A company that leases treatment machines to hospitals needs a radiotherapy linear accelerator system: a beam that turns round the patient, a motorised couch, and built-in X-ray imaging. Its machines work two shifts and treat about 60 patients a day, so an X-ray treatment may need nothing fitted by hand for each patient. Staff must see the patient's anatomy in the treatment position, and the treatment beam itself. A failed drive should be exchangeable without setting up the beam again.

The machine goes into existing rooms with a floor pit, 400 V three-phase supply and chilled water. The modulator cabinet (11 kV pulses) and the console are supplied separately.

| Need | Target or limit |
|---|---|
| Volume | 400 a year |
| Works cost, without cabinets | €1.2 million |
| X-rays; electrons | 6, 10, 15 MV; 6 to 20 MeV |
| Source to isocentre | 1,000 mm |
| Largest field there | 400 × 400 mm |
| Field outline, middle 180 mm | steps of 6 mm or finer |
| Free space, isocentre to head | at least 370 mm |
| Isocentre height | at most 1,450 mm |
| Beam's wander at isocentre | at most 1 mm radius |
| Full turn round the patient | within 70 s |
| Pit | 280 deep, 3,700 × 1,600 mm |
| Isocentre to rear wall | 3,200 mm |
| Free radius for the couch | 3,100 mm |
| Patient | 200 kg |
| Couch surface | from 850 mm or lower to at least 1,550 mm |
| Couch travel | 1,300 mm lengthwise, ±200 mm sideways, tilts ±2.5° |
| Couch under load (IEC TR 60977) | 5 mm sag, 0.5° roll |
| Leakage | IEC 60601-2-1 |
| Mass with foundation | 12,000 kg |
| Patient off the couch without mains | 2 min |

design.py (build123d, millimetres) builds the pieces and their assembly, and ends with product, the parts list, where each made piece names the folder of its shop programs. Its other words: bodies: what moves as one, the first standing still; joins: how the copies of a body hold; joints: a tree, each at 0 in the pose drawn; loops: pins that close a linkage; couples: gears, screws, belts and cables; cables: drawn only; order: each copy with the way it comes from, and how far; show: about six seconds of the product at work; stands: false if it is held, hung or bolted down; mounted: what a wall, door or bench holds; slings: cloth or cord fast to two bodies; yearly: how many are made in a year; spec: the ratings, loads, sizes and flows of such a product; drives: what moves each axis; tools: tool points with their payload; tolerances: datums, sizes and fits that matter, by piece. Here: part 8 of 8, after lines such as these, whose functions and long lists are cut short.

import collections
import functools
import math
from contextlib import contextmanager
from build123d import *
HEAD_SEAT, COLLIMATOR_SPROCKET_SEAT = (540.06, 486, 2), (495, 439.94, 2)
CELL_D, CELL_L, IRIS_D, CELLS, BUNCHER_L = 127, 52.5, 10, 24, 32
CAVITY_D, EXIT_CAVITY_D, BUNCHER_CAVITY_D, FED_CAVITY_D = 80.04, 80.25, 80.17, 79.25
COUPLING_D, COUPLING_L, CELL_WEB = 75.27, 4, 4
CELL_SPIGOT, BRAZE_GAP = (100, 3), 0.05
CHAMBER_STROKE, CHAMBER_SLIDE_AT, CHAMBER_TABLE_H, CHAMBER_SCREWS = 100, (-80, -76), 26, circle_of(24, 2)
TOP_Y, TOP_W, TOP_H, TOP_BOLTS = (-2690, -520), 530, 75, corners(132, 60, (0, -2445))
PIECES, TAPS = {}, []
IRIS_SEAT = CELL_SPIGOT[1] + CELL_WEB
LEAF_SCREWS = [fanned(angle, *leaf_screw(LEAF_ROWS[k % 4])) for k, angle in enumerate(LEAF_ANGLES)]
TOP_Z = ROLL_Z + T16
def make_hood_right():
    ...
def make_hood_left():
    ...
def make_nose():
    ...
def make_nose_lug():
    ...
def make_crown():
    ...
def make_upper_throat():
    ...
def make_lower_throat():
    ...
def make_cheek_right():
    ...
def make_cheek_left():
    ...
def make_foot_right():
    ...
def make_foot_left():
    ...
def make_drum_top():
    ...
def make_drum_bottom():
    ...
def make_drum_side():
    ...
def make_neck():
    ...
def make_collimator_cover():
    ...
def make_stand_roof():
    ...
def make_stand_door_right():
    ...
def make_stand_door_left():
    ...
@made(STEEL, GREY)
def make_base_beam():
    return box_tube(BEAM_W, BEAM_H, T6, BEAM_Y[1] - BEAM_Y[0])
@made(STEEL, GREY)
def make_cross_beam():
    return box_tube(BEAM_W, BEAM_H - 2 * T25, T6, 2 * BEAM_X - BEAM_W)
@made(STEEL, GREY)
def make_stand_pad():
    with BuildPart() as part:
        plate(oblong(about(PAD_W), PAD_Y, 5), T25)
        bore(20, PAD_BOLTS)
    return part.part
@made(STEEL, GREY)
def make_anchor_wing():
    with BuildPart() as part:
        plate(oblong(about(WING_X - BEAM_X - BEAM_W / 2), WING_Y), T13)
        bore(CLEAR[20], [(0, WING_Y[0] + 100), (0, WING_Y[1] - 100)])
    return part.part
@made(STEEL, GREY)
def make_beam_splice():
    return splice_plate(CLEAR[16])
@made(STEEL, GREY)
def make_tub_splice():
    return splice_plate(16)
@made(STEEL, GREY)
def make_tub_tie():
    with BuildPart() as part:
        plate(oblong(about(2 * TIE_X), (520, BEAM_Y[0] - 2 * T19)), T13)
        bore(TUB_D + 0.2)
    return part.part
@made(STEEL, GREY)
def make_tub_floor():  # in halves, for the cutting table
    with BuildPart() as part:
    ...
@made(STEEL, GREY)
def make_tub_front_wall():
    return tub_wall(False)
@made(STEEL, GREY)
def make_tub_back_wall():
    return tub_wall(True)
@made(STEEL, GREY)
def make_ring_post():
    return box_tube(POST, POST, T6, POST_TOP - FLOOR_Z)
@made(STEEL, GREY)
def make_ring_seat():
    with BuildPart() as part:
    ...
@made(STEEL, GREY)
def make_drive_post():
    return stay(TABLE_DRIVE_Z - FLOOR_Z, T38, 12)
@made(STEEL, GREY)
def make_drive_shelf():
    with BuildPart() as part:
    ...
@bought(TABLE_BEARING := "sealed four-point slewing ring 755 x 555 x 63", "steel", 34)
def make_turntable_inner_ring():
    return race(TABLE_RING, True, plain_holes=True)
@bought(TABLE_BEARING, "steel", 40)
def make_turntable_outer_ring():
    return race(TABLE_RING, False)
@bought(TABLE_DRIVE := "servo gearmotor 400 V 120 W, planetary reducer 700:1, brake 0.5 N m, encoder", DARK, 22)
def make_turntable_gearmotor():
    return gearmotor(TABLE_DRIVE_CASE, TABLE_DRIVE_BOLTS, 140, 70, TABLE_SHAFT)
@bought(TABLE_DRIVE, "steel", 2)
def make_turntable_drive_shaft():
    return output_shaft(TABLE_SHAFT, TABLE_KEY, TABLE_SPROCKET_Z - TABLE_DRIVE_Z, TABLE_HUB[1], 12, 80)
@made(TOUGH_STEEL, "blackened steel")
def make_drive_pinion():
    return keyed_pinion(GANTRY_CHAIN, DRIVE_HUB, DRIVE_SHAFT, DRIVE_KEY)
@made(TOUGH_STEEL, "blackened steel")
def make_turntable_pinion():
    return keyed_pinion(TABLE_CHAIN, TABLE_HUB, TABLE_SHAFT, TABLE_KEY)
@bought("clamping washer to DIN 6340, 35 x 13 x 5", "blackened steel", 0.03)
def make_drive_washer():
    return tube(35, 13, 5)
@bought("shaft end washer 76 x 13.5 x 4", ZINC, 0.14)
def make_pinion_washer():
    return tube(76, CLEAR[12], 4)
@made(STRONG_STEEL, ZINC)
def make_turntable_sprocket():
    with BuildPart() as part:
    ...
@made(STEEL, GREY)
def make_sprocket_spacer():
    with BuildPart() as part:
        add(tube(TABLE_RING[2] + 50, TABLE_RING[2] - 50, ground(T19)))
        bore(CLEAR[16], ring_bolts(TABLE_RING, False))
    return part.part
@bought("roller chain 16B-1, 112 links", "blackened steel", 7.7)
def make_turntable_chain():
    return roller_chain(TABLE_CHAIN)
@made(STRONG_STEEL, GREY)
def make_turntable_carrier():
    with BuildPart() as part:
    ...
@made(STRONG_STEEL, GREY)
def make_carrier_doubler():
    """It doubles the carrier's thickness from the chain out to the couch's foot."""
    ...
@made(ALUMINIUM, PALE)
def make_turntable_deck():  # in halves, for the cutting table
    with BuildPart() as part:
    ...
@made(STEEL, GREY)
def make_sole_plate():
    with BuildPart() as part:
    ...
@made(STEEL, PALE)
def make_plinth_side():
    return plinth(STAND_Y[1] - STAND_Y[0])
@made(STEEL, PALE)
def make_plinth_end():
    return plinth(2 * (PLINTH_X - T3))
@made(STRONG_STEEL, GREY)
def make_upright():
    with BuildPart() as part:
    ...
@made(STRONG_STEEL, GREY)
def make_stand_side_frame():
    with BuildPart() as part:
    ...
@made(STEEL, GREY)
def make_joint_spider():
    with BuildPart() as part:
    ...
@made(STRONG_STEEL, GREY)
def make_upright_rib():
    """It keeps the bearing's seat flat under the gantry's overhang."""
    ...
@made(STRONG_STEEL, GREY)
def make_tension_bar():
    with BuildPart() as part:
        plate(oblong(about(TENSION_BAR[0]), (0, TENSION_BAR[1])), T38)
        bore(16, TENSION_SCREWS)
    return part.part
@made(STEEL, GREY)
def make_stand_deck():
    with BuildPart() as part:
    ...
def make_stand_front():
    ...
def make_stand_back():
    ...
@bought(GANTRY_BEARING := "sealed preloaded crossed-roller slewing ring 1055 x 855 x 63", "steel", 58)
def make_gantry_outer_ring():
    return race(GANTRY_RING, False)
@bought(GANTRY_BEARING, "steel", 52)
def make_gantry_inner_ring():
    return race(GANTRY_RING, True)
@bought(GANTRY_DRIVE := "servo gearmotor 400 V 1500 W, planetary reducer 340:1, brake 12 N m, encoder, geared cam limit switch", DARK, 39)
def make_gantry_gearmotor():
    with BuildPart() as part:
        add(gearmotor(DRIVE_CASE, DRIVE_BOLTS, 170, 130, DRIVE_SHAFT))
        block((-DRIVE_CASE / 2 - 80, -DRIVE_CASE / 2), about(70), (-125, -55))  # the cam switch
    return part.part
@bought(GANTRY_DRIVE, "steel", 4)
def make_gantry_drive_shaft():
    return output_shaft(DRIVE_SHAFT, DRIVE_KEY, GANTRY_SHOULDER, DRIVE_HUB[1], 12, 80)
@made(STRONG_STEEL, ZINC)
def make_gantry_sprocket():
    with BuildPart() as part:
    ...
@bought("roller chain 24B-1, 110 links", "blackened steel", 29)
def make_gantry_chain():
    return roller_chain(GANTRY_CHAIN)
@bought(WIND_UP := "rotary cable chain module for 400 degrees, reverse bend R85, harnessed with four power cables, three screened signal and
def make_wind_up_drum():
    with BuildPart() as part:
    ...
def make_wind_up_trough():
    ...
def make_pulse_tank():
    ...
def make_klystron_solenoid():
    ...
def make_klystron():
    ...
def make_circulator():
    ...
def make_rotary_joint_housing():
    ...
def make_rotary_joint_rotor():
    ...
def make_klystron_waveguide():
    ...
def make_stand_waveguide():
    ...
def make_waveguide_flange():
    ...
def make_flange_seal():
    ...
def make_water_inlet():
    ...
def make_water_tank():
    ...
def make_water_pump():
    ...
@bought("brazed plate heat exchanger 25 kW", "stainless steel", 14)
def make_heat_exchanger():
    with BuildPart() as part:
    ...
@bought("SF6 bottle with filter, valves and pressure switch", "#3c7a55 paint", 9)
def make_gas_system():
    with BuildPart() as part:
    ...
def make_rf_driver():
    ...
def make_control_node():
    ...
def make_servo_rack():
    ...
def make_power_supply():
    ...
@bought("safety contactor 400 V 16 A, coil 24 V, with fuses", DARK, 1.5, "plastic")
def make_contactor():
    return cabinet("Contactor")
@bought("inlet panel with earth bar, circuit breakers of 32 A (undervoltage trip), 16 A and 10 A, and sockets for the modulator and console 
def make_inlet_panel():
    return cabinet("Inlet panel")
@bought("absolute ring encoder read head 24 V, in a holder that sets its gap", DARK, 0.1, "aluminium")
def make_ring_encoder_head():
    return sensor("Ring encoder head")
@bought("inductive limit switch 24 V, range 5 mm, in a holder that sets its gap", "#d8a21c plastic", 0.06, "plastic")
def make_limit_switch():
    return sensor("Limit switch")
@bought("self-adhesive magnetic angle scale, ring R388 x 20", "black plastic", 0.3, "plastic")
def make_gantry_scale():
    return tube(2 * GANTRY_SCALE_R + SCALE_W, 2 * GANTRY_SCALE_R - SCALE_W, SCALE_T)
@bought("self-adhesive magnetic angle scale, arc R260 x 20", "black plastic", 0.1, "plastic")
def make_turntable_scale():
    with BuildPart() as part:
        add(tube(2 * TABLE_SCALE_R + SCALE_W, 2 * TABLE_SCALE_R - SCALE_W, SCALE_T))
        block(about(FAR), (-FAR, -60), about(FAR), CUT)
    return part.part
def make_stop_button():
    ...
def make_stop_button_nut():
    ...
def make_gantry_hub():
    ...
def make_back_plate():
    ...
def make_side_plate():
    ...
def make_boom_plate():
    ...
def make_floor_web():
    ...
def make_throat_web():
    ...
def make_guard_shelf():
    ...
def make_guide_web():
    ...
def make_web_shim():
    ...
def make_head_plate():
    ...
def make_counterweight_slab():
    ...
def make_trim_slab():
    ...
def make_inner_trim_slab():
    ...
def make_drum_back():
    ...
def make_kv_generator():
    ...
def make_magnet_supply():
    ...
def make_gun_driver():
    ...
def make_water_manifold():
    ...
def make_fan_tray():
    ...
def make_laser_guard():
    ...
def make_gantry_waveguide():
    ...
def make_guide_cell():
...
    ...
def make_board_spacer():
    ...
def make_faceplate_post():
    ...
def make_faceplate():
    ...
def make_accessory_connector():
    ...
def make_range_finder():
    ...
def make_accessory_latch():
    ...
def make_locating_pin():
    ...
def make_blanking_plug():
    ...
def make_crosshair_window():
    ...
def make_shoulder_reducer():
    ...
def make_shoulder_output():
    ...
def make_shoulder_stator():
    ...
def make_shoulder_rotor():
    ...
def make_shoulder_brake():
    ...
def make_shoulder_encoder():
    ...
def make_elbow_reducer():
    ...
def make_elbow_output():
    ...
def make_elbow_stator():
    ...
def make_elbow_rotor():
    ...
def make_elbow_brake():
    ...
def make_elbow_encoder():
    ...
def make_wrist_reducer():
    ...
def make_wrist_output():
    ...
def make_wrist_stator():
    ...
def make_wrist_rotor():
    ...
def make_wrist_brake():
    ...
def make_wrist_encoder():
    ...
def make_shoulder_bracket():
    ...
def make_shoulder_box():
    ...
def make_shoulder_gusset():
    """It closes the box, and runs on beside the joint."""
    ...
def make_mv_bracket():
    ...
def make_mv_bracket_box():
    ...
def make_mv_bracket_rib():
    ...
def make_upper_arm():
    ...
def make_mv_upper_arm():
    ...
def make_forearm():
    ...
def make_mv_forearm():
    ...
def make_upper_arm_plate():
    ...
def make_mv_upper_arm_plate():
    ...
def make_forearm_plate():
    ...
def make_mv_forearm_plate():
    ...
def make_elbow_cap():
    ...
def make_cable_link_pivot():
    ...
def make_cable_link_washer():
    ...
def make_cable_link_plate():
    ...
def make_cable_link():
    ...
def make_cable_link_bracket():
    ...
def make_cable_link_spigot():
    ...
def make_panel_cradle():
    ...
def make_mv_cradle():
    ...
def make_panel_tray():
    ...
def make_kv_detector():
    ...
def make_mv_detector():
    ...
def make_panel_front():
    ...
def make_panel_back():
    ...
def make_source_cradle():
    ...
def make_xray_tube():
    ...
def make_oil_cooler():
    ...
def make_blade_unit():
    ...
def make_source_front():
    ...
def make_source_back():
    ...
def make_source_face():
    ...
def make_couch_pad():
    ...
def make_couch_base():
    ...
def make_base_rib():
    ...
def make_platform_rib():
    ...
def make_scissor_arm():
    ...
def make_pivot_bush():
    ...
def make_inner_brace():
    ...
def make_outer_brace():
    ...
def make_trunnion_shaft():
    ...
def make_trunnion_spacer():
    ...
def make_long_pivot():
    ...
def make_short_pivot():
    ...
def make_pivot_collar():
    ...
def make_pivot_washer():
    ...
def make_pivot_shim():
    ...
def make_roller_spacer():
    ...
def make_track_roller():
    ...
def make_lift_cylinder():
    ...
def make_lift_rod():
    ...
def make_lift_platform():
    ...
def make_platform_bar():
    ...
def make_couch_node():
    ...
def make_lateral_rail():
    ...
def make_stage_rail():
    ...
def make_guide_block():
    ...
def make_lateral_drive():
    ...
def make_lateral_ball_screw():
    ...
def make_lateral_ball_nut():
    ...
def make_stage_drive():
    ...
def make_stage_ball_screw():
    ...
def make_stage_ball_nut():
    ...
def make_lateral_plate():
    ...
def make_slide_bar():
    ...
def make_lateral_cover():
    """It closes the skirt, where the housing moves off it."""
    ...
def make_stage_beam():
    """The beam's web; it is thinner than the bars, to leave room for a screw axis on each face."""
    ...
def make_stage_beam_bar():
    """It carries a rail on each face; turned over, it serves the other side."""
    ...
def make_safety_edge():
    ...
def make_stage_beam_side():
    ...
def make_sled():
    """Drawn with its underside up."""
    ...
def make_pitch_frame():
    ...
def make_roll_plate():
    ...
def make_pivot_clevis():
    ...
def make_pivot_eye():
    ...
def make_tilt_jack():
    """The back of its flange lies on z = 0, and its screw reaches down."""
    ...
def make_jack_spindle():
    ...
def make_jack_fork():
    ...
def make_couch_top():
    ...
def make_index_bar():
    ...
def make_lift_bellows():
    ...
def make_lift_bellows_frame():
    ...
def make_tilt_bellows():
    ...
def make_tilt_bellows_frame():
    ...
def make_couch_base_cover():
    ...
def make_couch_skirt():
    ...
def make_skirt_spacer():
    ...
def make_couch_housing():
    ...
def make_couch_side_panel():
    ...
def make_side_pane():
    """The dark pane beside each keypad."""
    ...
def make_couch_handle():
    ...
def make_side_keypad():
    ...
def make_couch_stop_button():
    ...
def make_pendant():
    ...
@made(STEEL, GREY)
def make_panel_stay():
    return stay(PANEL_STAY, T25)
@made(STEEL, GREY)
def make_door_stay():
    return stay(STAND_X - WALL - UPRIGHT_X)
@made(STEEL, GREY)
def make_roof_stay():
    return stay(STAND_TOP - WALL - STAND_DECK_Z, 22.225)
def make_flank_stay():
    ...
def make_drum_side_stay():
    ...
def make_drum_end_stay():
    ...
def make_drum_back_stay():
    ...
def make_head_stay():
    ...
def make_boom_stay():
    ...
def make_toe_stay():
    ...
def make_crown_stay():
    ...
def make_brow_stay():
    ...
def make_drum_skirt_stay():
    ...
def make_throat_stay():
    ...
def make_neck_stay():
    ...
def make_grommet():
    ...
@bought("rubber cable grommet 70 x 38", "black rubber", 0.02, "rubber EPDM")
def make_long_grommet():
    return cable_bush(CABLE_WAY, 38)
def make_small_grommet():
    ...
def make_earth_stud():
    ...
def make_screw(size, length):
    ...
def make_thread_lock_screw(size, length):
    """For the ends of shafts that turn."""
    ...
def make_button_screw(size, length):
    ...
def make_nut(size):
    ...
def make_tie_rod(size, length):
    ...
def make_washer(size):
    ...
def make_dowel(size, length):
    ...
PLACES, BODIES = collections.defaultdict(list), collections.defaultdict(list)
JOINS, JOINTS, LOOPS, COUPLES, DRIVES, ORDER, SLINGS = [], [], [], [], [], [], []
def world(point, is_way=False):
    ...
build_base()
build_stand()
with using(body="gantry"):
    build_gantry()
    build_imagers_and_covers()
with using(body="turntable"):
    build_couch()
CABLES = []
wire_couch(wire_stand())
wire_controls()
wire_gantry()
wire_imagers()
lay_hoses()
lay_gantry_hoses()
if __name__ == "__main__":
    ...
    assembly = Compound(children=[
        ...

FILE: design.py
        *[at * make_wind_up_trough() for at in PLACES["Wind up trough"]],  # Wind up trough
        *[at * make_screw(6, 20) for at in PLACES["Screw M6x20"]],  # Screw M6x20
        *[at * make_screw(6, 16) for at in PLACES["Screw M6x16"]],  # Screw M6x16
        *[at * make_rotary_joint_housing() for at in PLACES["Rotary joint housing"]],  # Rotary joint housing
        *[at * make_rotary_joint_rotor() for at in PLACES["Rotary joint rotor"]],  # Rotary joint rotor
        *[at * make_water_inlet() for at in PLACES["Water inlet"]],  # Water inlet
        *[at * make_earth_stud() for at in PLACES["Earth stud"]],  # Earth stud
        *[at * make_pulse_tank() for at in PLACES["Pulse tank"]],  # Pulse tank
        *[at * make_klystron_solenoid() for at in PLACES["Klystron solenoid"]],  # Klystron solenoid
        *[at * make_screw(10, 30) for at in PLACES["Screw M10x30"]],  # Screw M10x30
        *[at * make_klystron() for at in PLACES["Klystron"]],  # Klystron
        *[at * make_screw(10, 20) for at in PLACES["Screw M10x20"]],  # Screw M10x20
        *[at * make_water_pump() for at in PLACES["Water pump"]],  # Water pump
        *[at * make_water_tank() for at in PLACES["Water tank"]],  # Water tank
        *[at * make_grommet() for at in PLACES["Grommet"]],  # Grommet
        *[at * make_circulator() for at in PLACES["Circulator"]],  # Circulator
        *[at * make_rf_driver() for at in PLACES["Rf driver"]],  # Rf driver
        *[at * make_control_node() for at in PLACES["Control node"]],  # Control node
        *[at * make_servo_rack() for at in PLACES["Servo rack"]],  # Servo rack
        *[at * make_power_supply() for at in PLACES["Power supply"]],  # Power supply
        *[at * make_flange_seal() for at in PLACES["Flange seal"]],  # Flange seal
        *[at * make_klystron_waveguide() for at in PLACES["Klystron waveguide"]],  # Klystron waveguide
        *[at * make_waveguide_flange() for at in PLACES["Waveguide flange"]],  # Waveguide flange
        *[at * make_stand_waveguide() for at in PLACES["Stand waveguide"]],  # Stand waveguide
        *[at * make_stand_front() for at in PLACES["Stand front"]],  # Stand front
        *[at * make_button_screw(6, 12) for at in PLACES["Button screw M6x12"]],  # Button screw M6x12
        *[at * make_stand_back() for at in PLACES["Stand back"]],  # Stand back
        *[at * make_stand_roof() for at in PLACES["Stand roof"]],  # Stand roof
        *[at * make_button_screw(6, 16) for at in PLACES["Button screw M6x16"]],  # Button screw M6x16
        *[at * make_stand_door_left() for at in PLACES["Stand door left"]],  # Stand door left
        *[at * make_stop_button() for at in PLACES["Stop button"]],  # Stop button
        *[at * make_stop_button_nut() for at in PLACES["Stop button nut"]],  # Stop button nut
        *[at * make_stand_door_right() for at in PLACES["Stand door right"]],  # Stand door right
        *[at * make_dowel(12, 120) for at in PLACES["Dowel 12x120"]],  # Dowel 12x120
        *[at * make_gantry_hub() for at in PLACES["Gantry hub"]],  # Gantry hub
        *[at * make_back_plate() for at in PLACES["Back plate"]],  # Back plate
        *[at * make_side_plate() for at in PLACES["Side plate"]],  # Side plate
        *[at * make_boom_plate() for at in PLACES["Boom plate"]],  # Boom plate
        *[at * make_floor_web() for at in PLACES["Floor web"]],  # Floor web
        *[at * make_guard_shelf() for at in PLACES["Guard shelf"]],  # Guard shelf
        *[at * make_throat_web() for at in PLACES["Throat web"]],  # Throat web
        *[at * make_throat_stay() for at in PLACES["Throat stay"]],  # Throat stay
        *[at * make_shield_shelf() for at in PLACES["Shield shelf"]],  # Shield shelf
        *[at * make_head_plate() for at in PLACES["Head plate"]],  # Head plate
        *[at * make_neck_stay() for at in PLACES["Neck stay"]],  # Neck stay
        *[at * make_drum_back_stay() for at in PLACES["Drum back stay"]],  # Drum back stay
        *[at * make_mv_bracket_rib() for at in PLACES["Mv bracket rib"]],  # Mv bracket rib
        *[at * make_mv_bracket() for at in PLACES["Mv bracket"]],  # Mv bracket
        *[at * make_mv_bracket_box() for at in PLACES["Mv bracket box"]],  # Mv bracket box
        *[at * make_shoulder_bracket() for at in PLACES["Shoulder bracket"]],  # Shoulder bracket
        *[at * make_shoulder_box() for at in PLACES["Shoulder box"]],  # Shoulder box
        *[at * make_shoulder_gusset() for at in PLACES["Shoulder gusset"]],  # Shoulder gusset
        *[at * make_flank_stay() for at in PLACES["Flank stay"]],  # Flank stay
        *[at * make_toe_stay() for at in PLACES["Toe stay"]],  # Toe stay
        *[at * make_drum_side_stay() for at in PLACES["Drum side stay"]],  # Drum side stay
        *[at * make_head_stay() for at in PLACES["Head stay"]],  # Head stay
        *[at * make_boom_stay() for at in PLACES["Boom stay"]],  # Boom stay
        *[at * make_cable_link_bracket() for at in PLACES["Cable link bracket"]],  # Cable link bracket
        *[at * make_cable_link_spigot() for at in PLACES["Cable link spigot"]],  # Cable link spigot
        *[at * make_drum_end_stay() for at in PLACES["Drum end stay"]],  # Drum end stay
        *[at * make_drum_skirt_stay() for at in PLACES["Drum skirt stay"]],  # Drum skirt stay
        *[at * make_drum_back() for at in PLACES["Drum back"]],  # Drum back
        *[at * make_small_grommet() for at in PLACES["Small grommet"]],  # Small grommet
        *[at * make_counterweight_slab() for at in PLACES["Counterweight slab"]],  # Counterweight slab
        *[at * make_tie_rod(20, 580) for at in PLACES["Tie rod M20x580"]],  # Tie rod M20x580
        *[at * make_washer(20) for at in PLACES["Washer M20"]],  # Washer M20
        *[at * make_nut(20) for at in PLACES["Nut M20"]],  # Nut M20
        *[at * make_screw(20, 160) for at in PLACES["Screw M20x160"]],  # Screw M20x160
        *[at * make_inner_trim_slab() for at in PLACES["Inner trim slab"]],  # Inner trim slab
        *[at * make_trim_slab() for at in PLACES["Trim slab"]],  # Trim slab
        *[at * make_screw(16, 170) for at in PLACES["Screw M16x170"]],  # Screw M16x170
        *[at * make_screw(16, 100) for at in PLACES["Screw M16x100"]],  # Screw M16x100
        *[at * make_magnet_supply() for at in PLACES["Magnet supply"]],  # Magnet supply
        *[at * make_kv_generator() for at in PLACES["Kv generator"]],  # Kv generator
        *[at * make_laser_guard() for at in PLACES["Laser guard"]],  # Laser guard
        *[at * make_gun_driver() for at in PLACES["Gun driver"]],  # Gun driver
        *[at * make_fan_tray() for at in PLACES["Fan tray"]],  # Fan tray
        *[at * make_water_manifold() for at in PLACES["Water manifold"]],  # Water manifold
        *[at * make_gantry_waveguide() for at in PLACES["Gantry waveguide"]],  # Gantry waveguide
        *[at * make_collimator_outer_ring() for at in PLACES["Collimator outer ring"]],  # Collimator outer ring
        *[at * make_collimator_inner_ring() for at in PLACES["Collimator inner ring"]],  # Collimator inner ring
        *[at * make_collimator_sprocket() for at in PLACES["Collimator sprocket"]],  # Collimator sprocket
        *[at * make_jaw_wall() for at in PLACES["Jaw wall"]],  # Jaw wall
        *[at * make_jaw_rod() for at in PLACES["Jaw rod"]],  # Jaw rod
        *[at * make_jaw() for at in PLACES["Jaw"]],  # Jaw
        *[at * make_rod_bush() for at in PLACES["Rod bush"]],  # Rod bush
        *[at * make_lead_nut() for at in PLACES["Lead nut"]],  # Lead nut
        *[at * make_collimator_drive_washer() for at in PLACES["Collimator drive washer"]],  # Collimator drive washer
        *[at * make_screw_motor() for at in PLACES["Screw motor"]],  # Screw motor
        *[at * make_lead_screw() for at in PLACES["Lead screw"]],  # Lead screw
        *[at * make_screw(12, 55) for at in PLACES["Screw M12x55"]],  # Screw M12x55
        *[at * make_board_spacer() for at in PLACES["Board spacer"]],  # Board spacer
        *[at * make_axis_board() for at in PLACES["Axis board"]],  # Axis board
        *[at * make_screw(3, 16) for at in PLACES["Screw M3x16"]],  # Screw M3x16
        *[at * make_collimator_distributor() for at in PLACES["Collimator distributor"]],  # Collimator distributor
        *[at * make_screw(8, 50) for at in PLACES["Screw M8x50"]],  # Screw M8x50
        *[at * make_collimator_gearmotor() for at in PLACES["Collimator gearmotor"]],  # Collimator gearmotor
        *[at * make_collimator_drive_shaft() for at in PLACES["Collimator drive shaft"]],  # Collimator drive shaft
        *[at * make_pivot_washer() for at in PLACES["Pivot washer"]],  # Pivot washer
        *[at * make_screw(10, 60) for at in PLACES["Screw M10x60"]],  # Screw M10x60
        *[at * make_collimator_pinion() for at in PLACES["Collimator pinion"]],  # Collimator pinion
        *[at * make_small_washer() for at in PLACES["Small washer"]],  # Small washer
        *[at * make_thread_lock_screw(6, 10) for at in PLACES["Thread lock screw M6x10"]],  # Thread lock screw M6x10
        *[at * make_collimator_chain() for at in PLACES["Collimator chain"]],  # Collimator chain
        *[at * make_front_shield() for at in PLACES["Front shield"]],  # Front shield
        *[at * make_guide_shield() for at in PLACES["Guide shield"]],  # Guide shield
        *[at * make_chamber_slide() for at in PLACES["Chamber slide"]],  # Chamber slide
        *[at * make_chamber_table() for at in PLACES["Chamber table"]],  # Chamber table
        *[at * make_dose_chamber() for at in PLACES["Dose chamber"]],  # Dose chamber
        *[at * make_field_lamp() for at in PLACES["Field lamp"]],  # Field lamp
        *[at * make_screw(5, 12) for at in PLACES["Screw M5x12"]],  # Screw M5x12
        *[at * make_carousel_drive() for at in PLACES["Carousel drive"]],  # Carousel drive
        *[at * make_carousel_hub() for at in PLACES["Carousel hub"]],  # Carousel hub
        *[at * make_carousel() for at in PLACES["Carousel"]],  # Carousel
        *[at * make_screw(5, 16) for at in PLACES["Screw M5x16"]],  # Screw M5x16
        *[at * make_flattening_filter() for at in PLACES["Flattening filter"]],  # Flattening filter
        *[at * make_screw(3, 8) for at in PLACES["Screw M3x8"]],  # Screw M3x8
        *[at * make_low_energy_foil() for at in PLACES["Low energy foil"]],  # Low energy foil
        *[at * make_middle_energy_filter() for at in PLACES["Middle energy filter"]],  # Middle energy filter
        *[at * make_high_energy_foil() for at in PLACES["High energy foil"]],  # High energy foil
        *[at * make_high_energy_filter() for at in PLACES["High energy filter"]],  # High energy filter
        *[at * make_field_mirror() for at in PLACES["Field mirror"]],  # Field mirror
        *[at * make_guide_web() for at in PLACES["Guide web"]],  # Guide web
        *[at * make_crown_stay() for at in PLACES["Crown stay"]],  # Crown stay
        *[at * make_focus_solenoid() for at in PLACES["Focus solenoid"]],  # Focus solenoid
        *[at * make_screw(8, 25) for at in PLACES["Screw M8x25"]],  # Screw M8x25
        *[at * make_guide_flange() for at in PLACES["Guide flange"]],  # Guide flange
        *[at * make_vacuum_flange() for at in PLACES["Vacuum flange"]],  # Vacuum flange
        *[at * make_exit_cell() for at in PLACES["Exit cell"]],  # Exit cell
        *[at * make_iris_disc() for at in PLACES["Iris disc"]],  # Iris disc
        *[at * make_guide_cell() for at in PLACES["Guide cell"]],  # Guide cell
        *[at * make_input_coupler() for at in PLACES["Input coupler"]],  # Input coupler
        *[at * make_buncher_cell() for at in PLACES["Buncher cell"]],  # Buncher cell
        *[at * make_anode_disc() for at in PLACES["Anode disc"]],  # Anode disc
        *[at * make_rf_window() for at in PLACES["Rf window"]],  # Rf window
        *[at * make_cooling_tube() for at in PLACES["Cooling tube"]],  # Cooling tube
        *[at * make_port_seal() for at in PLACES["Port seal"]],  # Port seal
        *[at * make_electron_gun() for at in PLACES["Electron gun"]],  # Electron gun
        *[at * make_screw(6, 25) for at in PLACES["Screw M6x25"]],  # Screw M6x25
        *[at * make_ion_pump() for at in PLACES["Ion pump"]],  # Ion pump
        *[at * make_bend_chamber() for at in PLACES["Bend chamber"]],  # Bend chamber
        *[at * make_chamber_lid() for at in PLACES["Chamber lid"]],  # Chamber lid
        *[at * make_energy_slit() for at in PLACES["Energy slit"]],  # Energy slit
        *[at * make_slit_tube() for at in PLACES["Slit tube"]],  # Slit tube
        *[at * make_exit_window() for at in PLACES["Exit window"]],  # Exit window
        *[at * make_drift_tube() for at in PLACES["Drift tube"]],  # Drift tube
        *[at * make_beam_bellows() for at in PLACES["Beam bellows"]],  # Beam bellows
        *[at * make_magnet_yoke() for at in PLACES["Magnet yoke"]],  # Magnet yoke
        *[at * make_magnet_half() for at in PLACES["Magnet half"]],  # Magnet half
        *[at * make_magnet_coil() for at in PLACES["Magnet coil"]],  # Magnet coil
        *[at * make_screw(10, 210) for at in PLACES["Screw M10x210"]],  # Screw M10x210
        *[at * make_nut(10) for at in PLACES["Nut M10"]],  # Nut M10
        *[at * make_magnet_deck() for at in PLACES["Magnet deck"]],  # Magnet deck
        *[at * make_primary_collimator() for at in PLACES["Primary collimator"]],  # Primary collimator
        *[at * make_target_slide() for at in PLACES["Target slide"]],  # Target slide
        *[at * make_target_table() for at in PLACES["Target table"]],  # Target table
        *[at * make_target_holder() for at in PLACES["Target holder"]],  # Target holder
        *[at * make_target() for at in PLACES["Target"]],  # Target
        *[at * make_target_tube() for at in PLACES["Target tube"]],  # Target tube
        *[at * make_magnet_riser() for at in PLACES["Magnet riser"]],  # Magnet riser
        *[at * make_target_shield() for at in PLACES["Target shield"]],  # Target shield
        *[at * make_screw(8, 70) for at in PLACES["Screw M8x70"]],  # Screw M8x70
        *[at * make_screw(10, 40) for at in PLACES["Screw M10x40"]],  # Screw M10x40
        *[at * make_web_shim() for at in PLACES["Web shim"]],  # Web shim
        *[at * make_dowel(6, 40) for at in PLACES["Dowel 6x40"]],  # Dowel 6x40
        *[at * make_side_shield() for at in PLACES["Side shield"]],  # Side shield
        *[at * make_shield_post() for at in PLACES["Shield post"]],  # Shield post
        *[at * make_top_shield() for at in PLACES["Top shield"]],  # Top shield
        *[at * make_brow_stay() for at in PLACES["Brow stay"]],  # Brow stay
        *[at * make_screw(16, 220) for at in PLACES["Screw M16x220"]],  # Screw M16x220
        *[at * make_magnet_hood() for at in PLACES["Magnet hood"]],  # Magnet hood
        *[at * make_slit_shield() for at in PLACES["Slit shield"]],  # Slit shield
        *[at * make_screw(10, 80) for at in PLACES["Screw M10x80"]],  # Screw M10x80
        *[at * make_shoulder_rotor() for at in PLACES["Shoulder rotor"]],  # Shoulder rotor
        *[at * make_shoulder_output() for at in PLACES["Shoulder output"]],  # Shoulder output
        *[at * make_shoulder_stator() for at in PLACES["Shoulder stator"]],  # Shoulder stator
        *[at * make_shoulder_reducer() for at in PLACES["Shoulder reducer"]],  # Shoulder reducer
        *[at * make_shoulder_brake() for at in PLACES["Shoulder brake"]],  # Shoulder brake
        *[at * make_shoulder_encoder() for at in PLACES["Shoulder encoder"]],  # Shoulder encoder
        *[at * make_mv_upper_arm_plate() for at in PLACES["Mv upper arm plate"]],  # Mv upper arm plate
        *[at * make_elbow_rotor() for at in PLACES["Elbow rotor"]],  # Elbow rotor
        *[at * make_elbow_output() for at in PLACES["Elbow output"]],  # Elbow output
        *[at * make_elbow_stator() for at in PLACES["Elbow stator"]],  # Elbow stator
        *[at * make_elbow_reducer() for at in PLACES["Elbow reducer"]],  # Elbow reducer
        *[at * make_elbow_brake() for at in PLACES["Elbow brake"]],  # Elbow brake
        *[at * make_elbow_encoder() for at in PLACES["Elbow encoder"]],  # Elbow encoder
        *[at * make_mv_upper_arm() for at in PLACES["Mv upper arm"]],  # Mv upper arm
        *[at * make_screw(5, 25) for at in PLACES["Screw M5x25"]],  # Screw M5x25
        *[at * make_mv_forearm_plate() for at in PLACES["Mv forearm plate"]],  # Mv forearm plate
        *[at * make_wrist_rotor() for at in PLACES["Wrist rotor"]],  # Wrist rotor
        *[at * make_wrist_output() for at in PLACES["Wrist output"]],  # Wrist output
        *[at * make_wrist_stator() for at in PLACES["Wrist stator"]],  # Wrist stator
        *[at * make_wrist_reducer() for at in PLACES["Wrist reducer"]],  # Wrist reducer
        *[at * make_wrist_brake() for at in PLACES["Wrist brake"]],  # Wrist brake
        *[at * make_wrist_encoder() for at in PLACES["Wrist encoder"]],  # Wrist encoder
        *[at * make_mv_forearm() for at in PLACES["Mv forearm"]],  # Mv forearm
        *[at * make_elbow_cap() for at in PLACES["Elbow cap"]],  # Elbow cap
        *[at * make_button_screw(5, 12) for at in PLACES["Button screw M5x12"]],  # Button screw M5x12
        *[at * make_mv_cradle() for at in PLACES["Mv cradle"]],  # Mv cradle
        *[at * make_panel_tray() for at in PLACES["Panel tray"]],  # Panel tray
        *[at * make_mv_detector() for at in PLACES["Mv detector"]],  # Mv detector
        *[at * make_panel_front() for at in PLACES["Panel front"]],  # Panel front
        *[at * make_panel_back() for at in PLACES["Panel back"]],  # Panel back
        *[at * make_screw(8, 40) for at in PLACES["Screw M8x40"]],  # Screw M8x40
        *[at * make_drum_top() for at in PLACES["Drum top"]],  # Drum top
        *[at * make_drum_bottom() for at in PLACES["Drum bottom"]],  # Drum bottom
        *[at * make_lower_throat() for at in PLACES["Lower throat"]],  # Lower throat
        *[at * make_upper_throat() for at in PLACES["Upper throat"]],  # Upper throat
        *[at * make_crown() for at in PLACES["Crown"]],  # Crown
        *[at * make_nose() for at in PLACES["Nose"]],  # Nose
        *[at * make_nose_lug() for at in PLACES["Nose lug"]],  # Nose lug
        *[at * make_faceplate_post() for at in PLACES["Faceplate post"]],  # Faceplate post
        *[at * make_button_screw(6, 55) for at in PLACES["Button screw M6x55"]],  # Button screw M6x55
        *[at * make_drum_side() for at in PLACES["Drum side"]],  # Drum side
        *[at * make_cheek_left() for at in PLACES["Cheek left"]],  # Cheek left
        *[at * make_hood_left() for at in PLACES["Hood left"]],  # Hood left
        *[at * make_cheek_right() for at in PLACES["Cheek right"]],  # Cheek right
        *[at * make_hood_right() for at in PLACES["Hood right"]],  # Hood right
        *[at * make_neck() for at in PLACES["Neck"]],  # Neck
        *[at * make_bank_end() for at in PLACES["Bank end"]],  # Bank end
        *[at * make_bank_rod() for at in PLACES["Bank rod"]],  # Bank rod
        *[at * make_carriage_front_frame() for at in PLACES["Carriage front frame"]],  # Carriage front frame
        *[at * make_leaf_comb() for at in PLACES["Leaf comb"]],  # Leaf comb
        *[at * make_carriage_nut_frame() for at in PLACES["Carriage nut frame"]],  # Carriage nut frame
        *[at * make_wide_leaf_outer_row() for at in PLACES["Wide leaf outer row"]],  # Wide leaf outer row
        *[at * make_leaf_nut() for at in PLACES["Leaf nut"]],  # Leaf nut
        *[at * make_wide_leaf_lower_inner_row() for at in PLACES["Wide leaf lower inner row"]],  # Wide leaf lower inner row
        *[at * make_wide_leaf_inner_row() for at in PLACES["Wide leaf inner row"]],  # Wide leaf inner row
        *[at * make_wide_leaf_lower_outer_row() for at in PLACES["Wide leaf lower outer row"]],  # Wide leaf lower outer row
        *[at * make_narrow_leaf_inner_row() for at in PLACES["Narrow leaf inner row"]],  # Narrow leaf inner row
        *[at * make_narrow_leaf_lower_outer_row() for at in PLACES["Narrow leaf lower outer row"]],  # Narrow leaf lower outer row
        *[at * make_narrow_leaf_outer_row() for at in PLACES["Narrow leaf outer row"]],  # Narrow leaf outer row
        *[at * make_narrow_leaf_lower_inner_row() for at in PLACES["Narrow leaf lower inner row"]],  # Narrow leaf lower inner row
        *[at * make_leaf_motor_plate() for at in PLACES["Leaf motor plate"]],  # Leaf motor plate
        *[at * make_carriage_side() for at in PLACES["Carriage side"]],  # Carriage side
        *[at * make_leaf_motor() for at in PLACES["Leaf motor"]],  # Leaf motor
        *[at * make_leaf_deck() for at in PLACES["Leaf deck"]],  # Leaf deck
        *[at * make_leaf_controller() for at in PLACES["Leaf controller"]],  # Leaf controller
        *[at * make_collimator_cover() for at in PLACES["Collimator cover"]],  # Collimator cover
        *[at * make_blanking_plug() for at in PLACES["Blanking plug"]],  # Blanking plug
        *[at * make_faceplate() for at in PLACES["Faceplate"]],  # Faceplate
        *[at * make_crosshair_window() for at in PLACES["Crosshair window"]],  # Crosshair window
        *[at * make_accessory_connector() for at in PLACES["Accessory connector"]],  # Accessory connector
        *[at * make_range_finder() for at in PLACES["Range finder"]],  # Range finder
        *[at * make_accessory_latch() for at in PLACES["Accessory latch"]],  # Accessory latch
        *[at * make_locating_pin() for at in PLACES["Locating pin"]],  # Locating pin
        *[at * make_button_screw(6, 20) for at in PLACES["Button screw M6x20"]],  # Button screw M6x20
        *[at * make_upper_arm_plate() for at in PLACES["Upper arm plate"]],  # Upper arm plate
        *[at * make_upper_arm() for at in PLACES["Upper arm"]],  # Upper arm
        *[at * make_forearm_plate() for at in PLACES["Forearm plate"]],  # Forearm plate
        *[at * make_forearm() for at in PLACES["Forearm"]],  # Forearm
        *[at * make_panel_cradle() for at in PLACES["Panel cradle"]],  # Panel cradle
        *[at * make_kv_detector() for at in PLACES["Kv detector"]],  # Kv detector
        *[at * make_source_cradle() for at in PLACES["Source cradle"]],  # Source cradle
        *[at * make_xray_tube() for at in PLACES["Xray tube"]],  # Xray tube
        *[at * make_blade_unit() for at in PLACES["Blade unit"]],  # Blade unit
        *[at * make_oil_cooler() for at in PLACES["Oil cooler"]],  # Oil cooler
        *[at * make_source_back() for at in PLACES["Source back"]],  # Source back
        *[at * make_source_front() for at in PLACES["Source front"]],  # Source front
        *[at * make_source_face() for at in PLACES["Source face"]],  # Source face
        *[at * make_cable_link_washer() for at in PLACES["Cable link washer"]],  # Cable link washer
        *[at * make_cable_link_plate() for at in PLACES["Cable link plate"]],  # Cable link plate
        *[at * make_cable_link_pivot() for at in PLACES["Cable link pivot"]],  # Cable link pivot
        *[at * make_button_screw(5, 25) for at in PLACES["Button screw M5x25"]],  # Button screw M5x25
        *[at * make_cable_link() for at in PLACES["Cable link"]],  # Cable link
        *[at * make_foot_left() for at in PLACES["Foot left"]],  # Foot left
        *[at * make_foot_right() for at in PLACES["Foot right"]],  # Foot right
        *[at * make_couch_pad() for at in PLACES["Couch pad"]],  # Couch pad
        *[at * make_couch_base() for at in PLACES["Couch base"]],  # Couch base
        *[at * make_base_rib() for at in PLACES["Base rib"]],  # Base rib
        *[at * make_lift_cylinder() for at in PLACES["Lift cylinder"]],  # Lift cylinder
        *[at * make_lift_rod() for at in PLACES["Lift rod"]],  # Lift rod
        *[at * make_trunnion_shaft() for at in PLACES["Trunnion shaft"]],  # Trunnion shaft
        *[at * make_trunnion_spacer() for at in PLACES["Trunnion spacer"]],  # Trunnion spacer
        *[at * make_inner_brace() for at in PLACES["Inner brace"]],  # Inner brace
        *[at * make_scissor_arm() for at in PLACES["Scissor arm"]],  # Scissor arm
        *[at * make_pivot_bush() for at in PLACES["Pivot bush"]],  # Pivot bush
        *[at * make_outer_brace() for at in PLACES["Outer brace"]],  # Outer brace
        *[at * make_pivot_collar() for at in PLACES["Pivot collar"]],  # Pivot collar
        *[at * make_pivot_shim() for at in PLACES["Pivot shim"]],  # Pivot shim
        *[at * make_short_pivot() for at in PLACES["Short pivot"]],  # Short pivot
        *[at * make_long_pivot() for at in PLACES["Long pivot"]],  # Long pivot
        *[at * make_thread_lock_screw(10, 20) for at in PLACES["Thread lock screw M10x20"]],  # Thread lock screw M10x20
        *[at * make_track_roller() for at in PLACES["Track roller"]],  # Track roller
        *[at * make_platform_rib() for at in PLACES["Platform rib"]],  # Platform rib
        *[at * make_roller_spacer() for at in PLACES["Roller spacer"]],  # Roller spacer
        *[at * make_couch_base_cover() for at in PLACES["Couch base cover"]],  # Couch base cover
        *[at * make_lift_bellows() for at in PLACES["Lift bellows"]],  # Lift bellows
        *[at * make_lift_bellows_frame() for at in PLACES["Lift bellows frame"]],  # Lift bellows frame
        *[at * make_lift_platform() for at in PLACES["Lift platform"]],  # Lift platform
        *[at * make_platform_bar() for at in PLACES["Platform bar"]],  # Platform bar
        *[at * make_couch_node() for at in PLACES["Couch node"]],  # Couch node
        *[at * make_lateral_rail() for at in PLACES["Lateral rail"]],  # Lateral rail
        *[at * make_lateral_drive() for at in PLACES["Lateral drive"]],  # Lateral drive
        *[at * make_lateral_ball_screw() for at in PLACES["Lateral ball screw"]],  # Lateral ball screw
        *[at * make_lateral_ball_nut() for at in PLACES["Lateral ball nut"]],  # Lateral ball nut
        *[at * make_guide_block() for at in PLACES["Guide block"]],  # Guide block
        *[at * make_skirt_spacer() for at in PLACES["Skirt spacer"]],  # Skirt spacer
        *[at * make_couch_skirt() for at in PLACES["Couch skirt"]],  # Couch skirt
        *[at * make_lateral_cover() for at in PLACES["Lateral cover"]],  # Lateral cover
        *[at * make_slide_bar() for at in PLACES["Slide bar"]],  # Slide bar
        *[at * make_lateral_plate() for at in PLACES["Lateral plate"]],  # Lateral plate
        *[at * make_screw(6, 30) for at in PLACES["Screw M6x30"]],  # Screw M6x30
        *[at * make_stage_drive() for at in PLACES["Stage drive"]],  # Stage drive
        *[at * make_stage_ball_screw() for at in PLACES["Stage ball screw"]],  # Stage ball screw
        *[at * make_stage_ball_nut() for at in PLACES["Stage ball nut"]],  # Stage ball nut
        *[at * make_couch_housing() for at in PLACES["Couch housing"]],  # Couch housing
        *[at * make_stage_beam() for at in PLACES["Stage beam"]],  # Stage beam
        *[at * make_stage_beam_bar() for at in PLACES["Stage beam bar"]],  # Stage beam bar
        *[at * make_stage_beam_side() for at in PLACES["Stage beam side"]],  # Stage beam side
        *[at * make_stage_rail() for at in PLACES["Stage rail"]],  # Stage rail
        *[at * make_safety_edge() for at in PLACES["Safety edge"]],  # Safety edge
        *[at * make_side_keypad() for at in PLACES["Side keypad"]],  # Side keypad
        *[at * make_couch_stop_button() for at in PLACES["Couch stop button"]],  # Couch stop button
        *[at * make_couch_side_panel() for at in PLACES["Couch side panel"]],  # Couch side panel
        *[at * make_side_pane() for at in PLACES["Side pane"]],  # Side pane
        *[at * make_pendant() for at in PLACES["Pendant"]],  # Pendant
        *[at * make_sled() for at in PLACES["Sled"]],  # Sled
        *[at * make_tilt_jack() for at in PLACES["Tilt jack"]],  # Tilt jack
        *[at * make_jack_fork() for at in PLACES["Jack fork"]],  # Jack fork
        *[at * make_jack_spindle() for at in PLACES["Jack spindle"]],  # Jack spindle
        *[at * make_pivot_clevis() for at in PLACES["Pivot clevis"]],  # Pivot clevis
        *[at * make_pivot_eye() for at in PLACES["Pivot eye"]],  # Pivot eye
        *[at * make_tilt_bellows() for at in PLACES["Tilt bellows"]],  # Tilt bellows
        *[at * make_tilt_bellows_frame() for at in PLACES["Tilt bellows frame"]],  # Tilt bellows frame
        *[at * make_pitch_frame() for at in PLACES["Pitch frame"]],  # Pitch frame
        *[at * make_roll_plate() for at in PLACES["Roll plate"]],  # Roll plate
        *[at * make_couch_handle() for at in PLACES["Couch handle"]],  # Couch handle
        *[at * make_couch_top() for at in PLACES["Couch top"]],  # Couch top
        *[at * make_index_bar() for at in PLACES["Index bar"]],  # Index bar
    ])

APERTURE = {f"bank {bank} leaf {k + 1}": -round(min(y * y / 60, 38), 1) for bank in "ab" for k, (y, _) in enumerate(LEAF_SCREWS)}
SHOW = [
    ({"lift": 185, "mv shoulder": 0, "mv elbow": 28, "mv wrist": -28}, 0.7),
    ({"beam": 400, "mv shoulder": 11, "mv elbow": 51, "mv wrist": -62, "panel shoulder": -50, "panel elbow": 30, "source shoulder": 36, "source elbow": -29}, 0.5),
    ({"sled": 400, "mv shoulder": 56, "mv elbow": 55, "mv wrist": -111, "panel shoulder": -104.6, "panel elbow": 91.6, "source shoulder": 72.8, "source elbow": -57.9}, 0.5),
    ({"dose chamber": -CHAMBER_STROKE, "carousel": 60, "lateral": 40, "mv shoulder": 98, "mv elbow": 27, "mv wrist": -125, "panel wrist": -54, "source wrist": -22.9}, 0.4),
    ({"pitch": 2, "roll": -2, "mv shoulder": 135, "mv elbow": -28, "mv wrist": -107}, 0.4),
    ({"dose chamber": 0, "carousel": 120, "jaw x1": -40, "jaw x2": -40, "jaw y1": -30, "jaw y2": -30, "bank a": -60, "bank b": -60, "gantry": -60}, 0.8),
    ({"gantry": 150, "collimator": 90, **APERTURE}, 2),
    ({"gantry": 0, "collimator": 0}, 1.2),
    ({"turntable": 25}, 0.6),
]


def cell_tolerances(diameter, length, coupled=True):
    """The cavities' diameters set the guide's frequency, and the faces set its brazing gaps."""
    rim, spigot = CELL_D / 2 - 5, CELL_SPIGOT[0] / 2
    faces = [[spigot - 5, 0, length - IRIS_SEAT]] + [[rim, 0, 0], [spigot - 5, 0, BRAZE_GAP - CELL_SPIGOT[1]]] * coupled
    bores = [[diameter / 2, 0, length / 2]] + [[COUPLING_D / 2, 0, 0]] * coupled
    features = [{"at": at, "place": 0.03} for at in faces] + [{"at": at, "size": "JS7", "ra": 0.8} for at in bores]
    return {"general": "ISO 2768-fH", "datums": [[rim, 0, length], [spigot, 0, length - CELL_SPIGOT[1]]], "features": features}


TOLERANCES = {
    "Guide cell": cell_tolerances(CAVITY_D, CELL_L), "Exit cell": cell_tolerances(EXIT_CAVITY_D, CELL_L, False),
    "Input coupler": cell_tolerances(FED_CAVITY_D, CELL_L), "Buncher cell": cell_tolerances(BUNCHER_CAVITY_D, BUNCHER_L),
    "Iris disc": {"general": "ISO 2768-fH", "datums": [[0, CAVITY_D / 2, 0]], "features": [{"at": [0, CAVITY_D / 2, CELL_WEB], "place": 0.03}]},
    "Head plate": {"datums": [[HEAD_SEAT[0] / 2 - 3, 0, HEAD_SEAT[2]]], "features": [{"at": [HEAD_SEAT[0] / 2, 0, HEAD_SEAT[2] / 2], "size": "H8"}]},
}

product = {
    "name": "Radiotherapy linear accelerator",
    "yearly": 400,

    "pieces": PIECES,
    "bodies": dict(BODIES),
    "joins": JOINS,
    "joints": JOINTS,
    "loops": LOOPS,
    "couples": COUPLES,
    "drives": DRIVES,
    "slings": SLINGS,
    # Supply rails. The modulator and the console stand apart, so their cables end at the inlet panel.
    #   400 V 3~ 16 A: inlet panel > contactor > servo rack 1 > gantry, turntable and lift motors and water pump (12 and 10 mm cables, 1.5 mm2)
    #     and contactor > the 48 V rail of the power supply
    #   400 V 3~ 32 A: inlet panel > wind-up (17 mm) > kV generator > magnet supply > bending magnet (250 V 14 A) and focus solenoid (150 V 10 A)
    #   400 V 3~ 10 A: inlet panel > the 24 V rail of the power supply
    #   From the modulator: 11 kV pulses > pulse tank (16 mm); focus current > klystron solenoid (10 mm)
    #   48 V 60 A and 24 V 60 A: power supply > RF driver and control node 1; through a wind-up cable and a fuse of 35 A each (14 mm, 6 mm2)
    #     > servo racks 2 to 4 > control nodes 2 and 3 and the gun driver; through the trunk (10 mm, 2.5 mm2 for 11 A) > couch node
    #   Earth: the inlet panel's bar > the stand's stud; a core of the 17 mm wind-up > the gantry's; a core of the trunk > the couch's.
    #     Metal panels and links are bonded through their screws' bare threads, not by straps of their own
    # Each motor's lead also carries its brake and encoder cores.
    #   Servo rack 2 > the six motors of the panel and MV arms and their detectors; rack 4 > the three of the source arm and its blades (6 mm)
    #   kV generator > X-ray tube (two 16 mm cables; 8 mm for stator and thermal switch); blade unit > oil cooler's pump, fan and flow switch (5 mm)
    #   Servo rack 3 > collimator, carousel, target and dose chamber motors, and through a loop (11 mm, 4 mm2 for 27.5 A) the collimator's distributor
    #   Distributor, with a fuse and a bus segment for each outlet > three axis boards (5 mm, 2.5 A) > two jaw or carriage motors each (4 mm);
    #     > two leaf controllers (7 mm, 1.5 mm2 for 10 A) > 120 leaf motors (flat cables), accessory connector and range finder (4 mm)
    #   Couch node > lateral, beam, sled, pitch and roll motors (4 mm); keypads, pendants, their stop buttons and, on spare cores of the
    #     sled motor's lead, the safety edge > couch node > bus and two-channel stop loop (6 mm) > control node 1
    #   Ring encoder heads, limit switches and the stand's stop buttons > control node 1; collision guard, dose chamber and field lamp > node 2; fans > node 3
    # Across the gantry's bearing:
    #   control node 1 <> node 2 (9 mm: bus and two-channel safety loop) <> node 3; node 2 <> racks 2 and 3 and gun driver; node 3 <> rack 4 and magnet supply
    #   modulator > inlet panel <> node 2 (8 mm: the gun's trigger, and a wired beam permit from each dose channel)
    #   detectors > rack 2 > node 2 > inlet panel > console (8 mm: images and dose count)
    # Beam interlocks: tank level and thermostat and SF6 pressure > node 1; six flow switches and the water's temperature > node 3; the dose chamber's
    #   in-beam switches, and the target's end switches and the carousel's output encoder, which must agree with the chosen mode, > rack 3 > node 2.
    #   Each of them drops the beam permit and the magnet supply; the collision guard stops gantry and couch
    # Resonance: the circulator's two couplers > RF driver (5 mm coaxial); node 1 > RF driver (trigger, level) and the chilled water's valve (40 C)
    # Every stop button, and the gantry's cam switch, opens the 24 V safety loop: the contactor drops all 400 V and 48 V drives, the 32 A breaker trips,
    # the modulator stops, the racks and the couch node switch their torque off, and the brakes close.
    # After a stop or without mains: the power supply's battery (24 V, 5 A) holds up control node 1, servo rack 1's brake outputs and the couch node.
    #   While a keypad's release key is held, the lateral, beam and sled brakes open, and the top is drawn back by hand; while its lowering key is held,
    #   the lift's brake opens, and the couch sinks against the rack's braking resistors. No motor gets torque from the battery.
    "cables": CABLES,
    "tools": [{"on": "Couch top-1", "at": world((0, TOP_Y[1] - 900, TOP_Z + TOP_H)), "payload_kg": 200}],
    "order": ORDER,
    "tolerances": TOLERANCES,
    "show": [{"move": move, "seconds": seconds} for move, seconds in SHOW],
    "stands": False,
    "mounted": ["Base beam-1", "Base beam-2", "Anchor wing-1", "Anchor wing-2", "Tub floor-1", "Tub floor-2"],
    "spec": {"grams": 1000 * (9525 + 700)},  # the system and its base frame
}
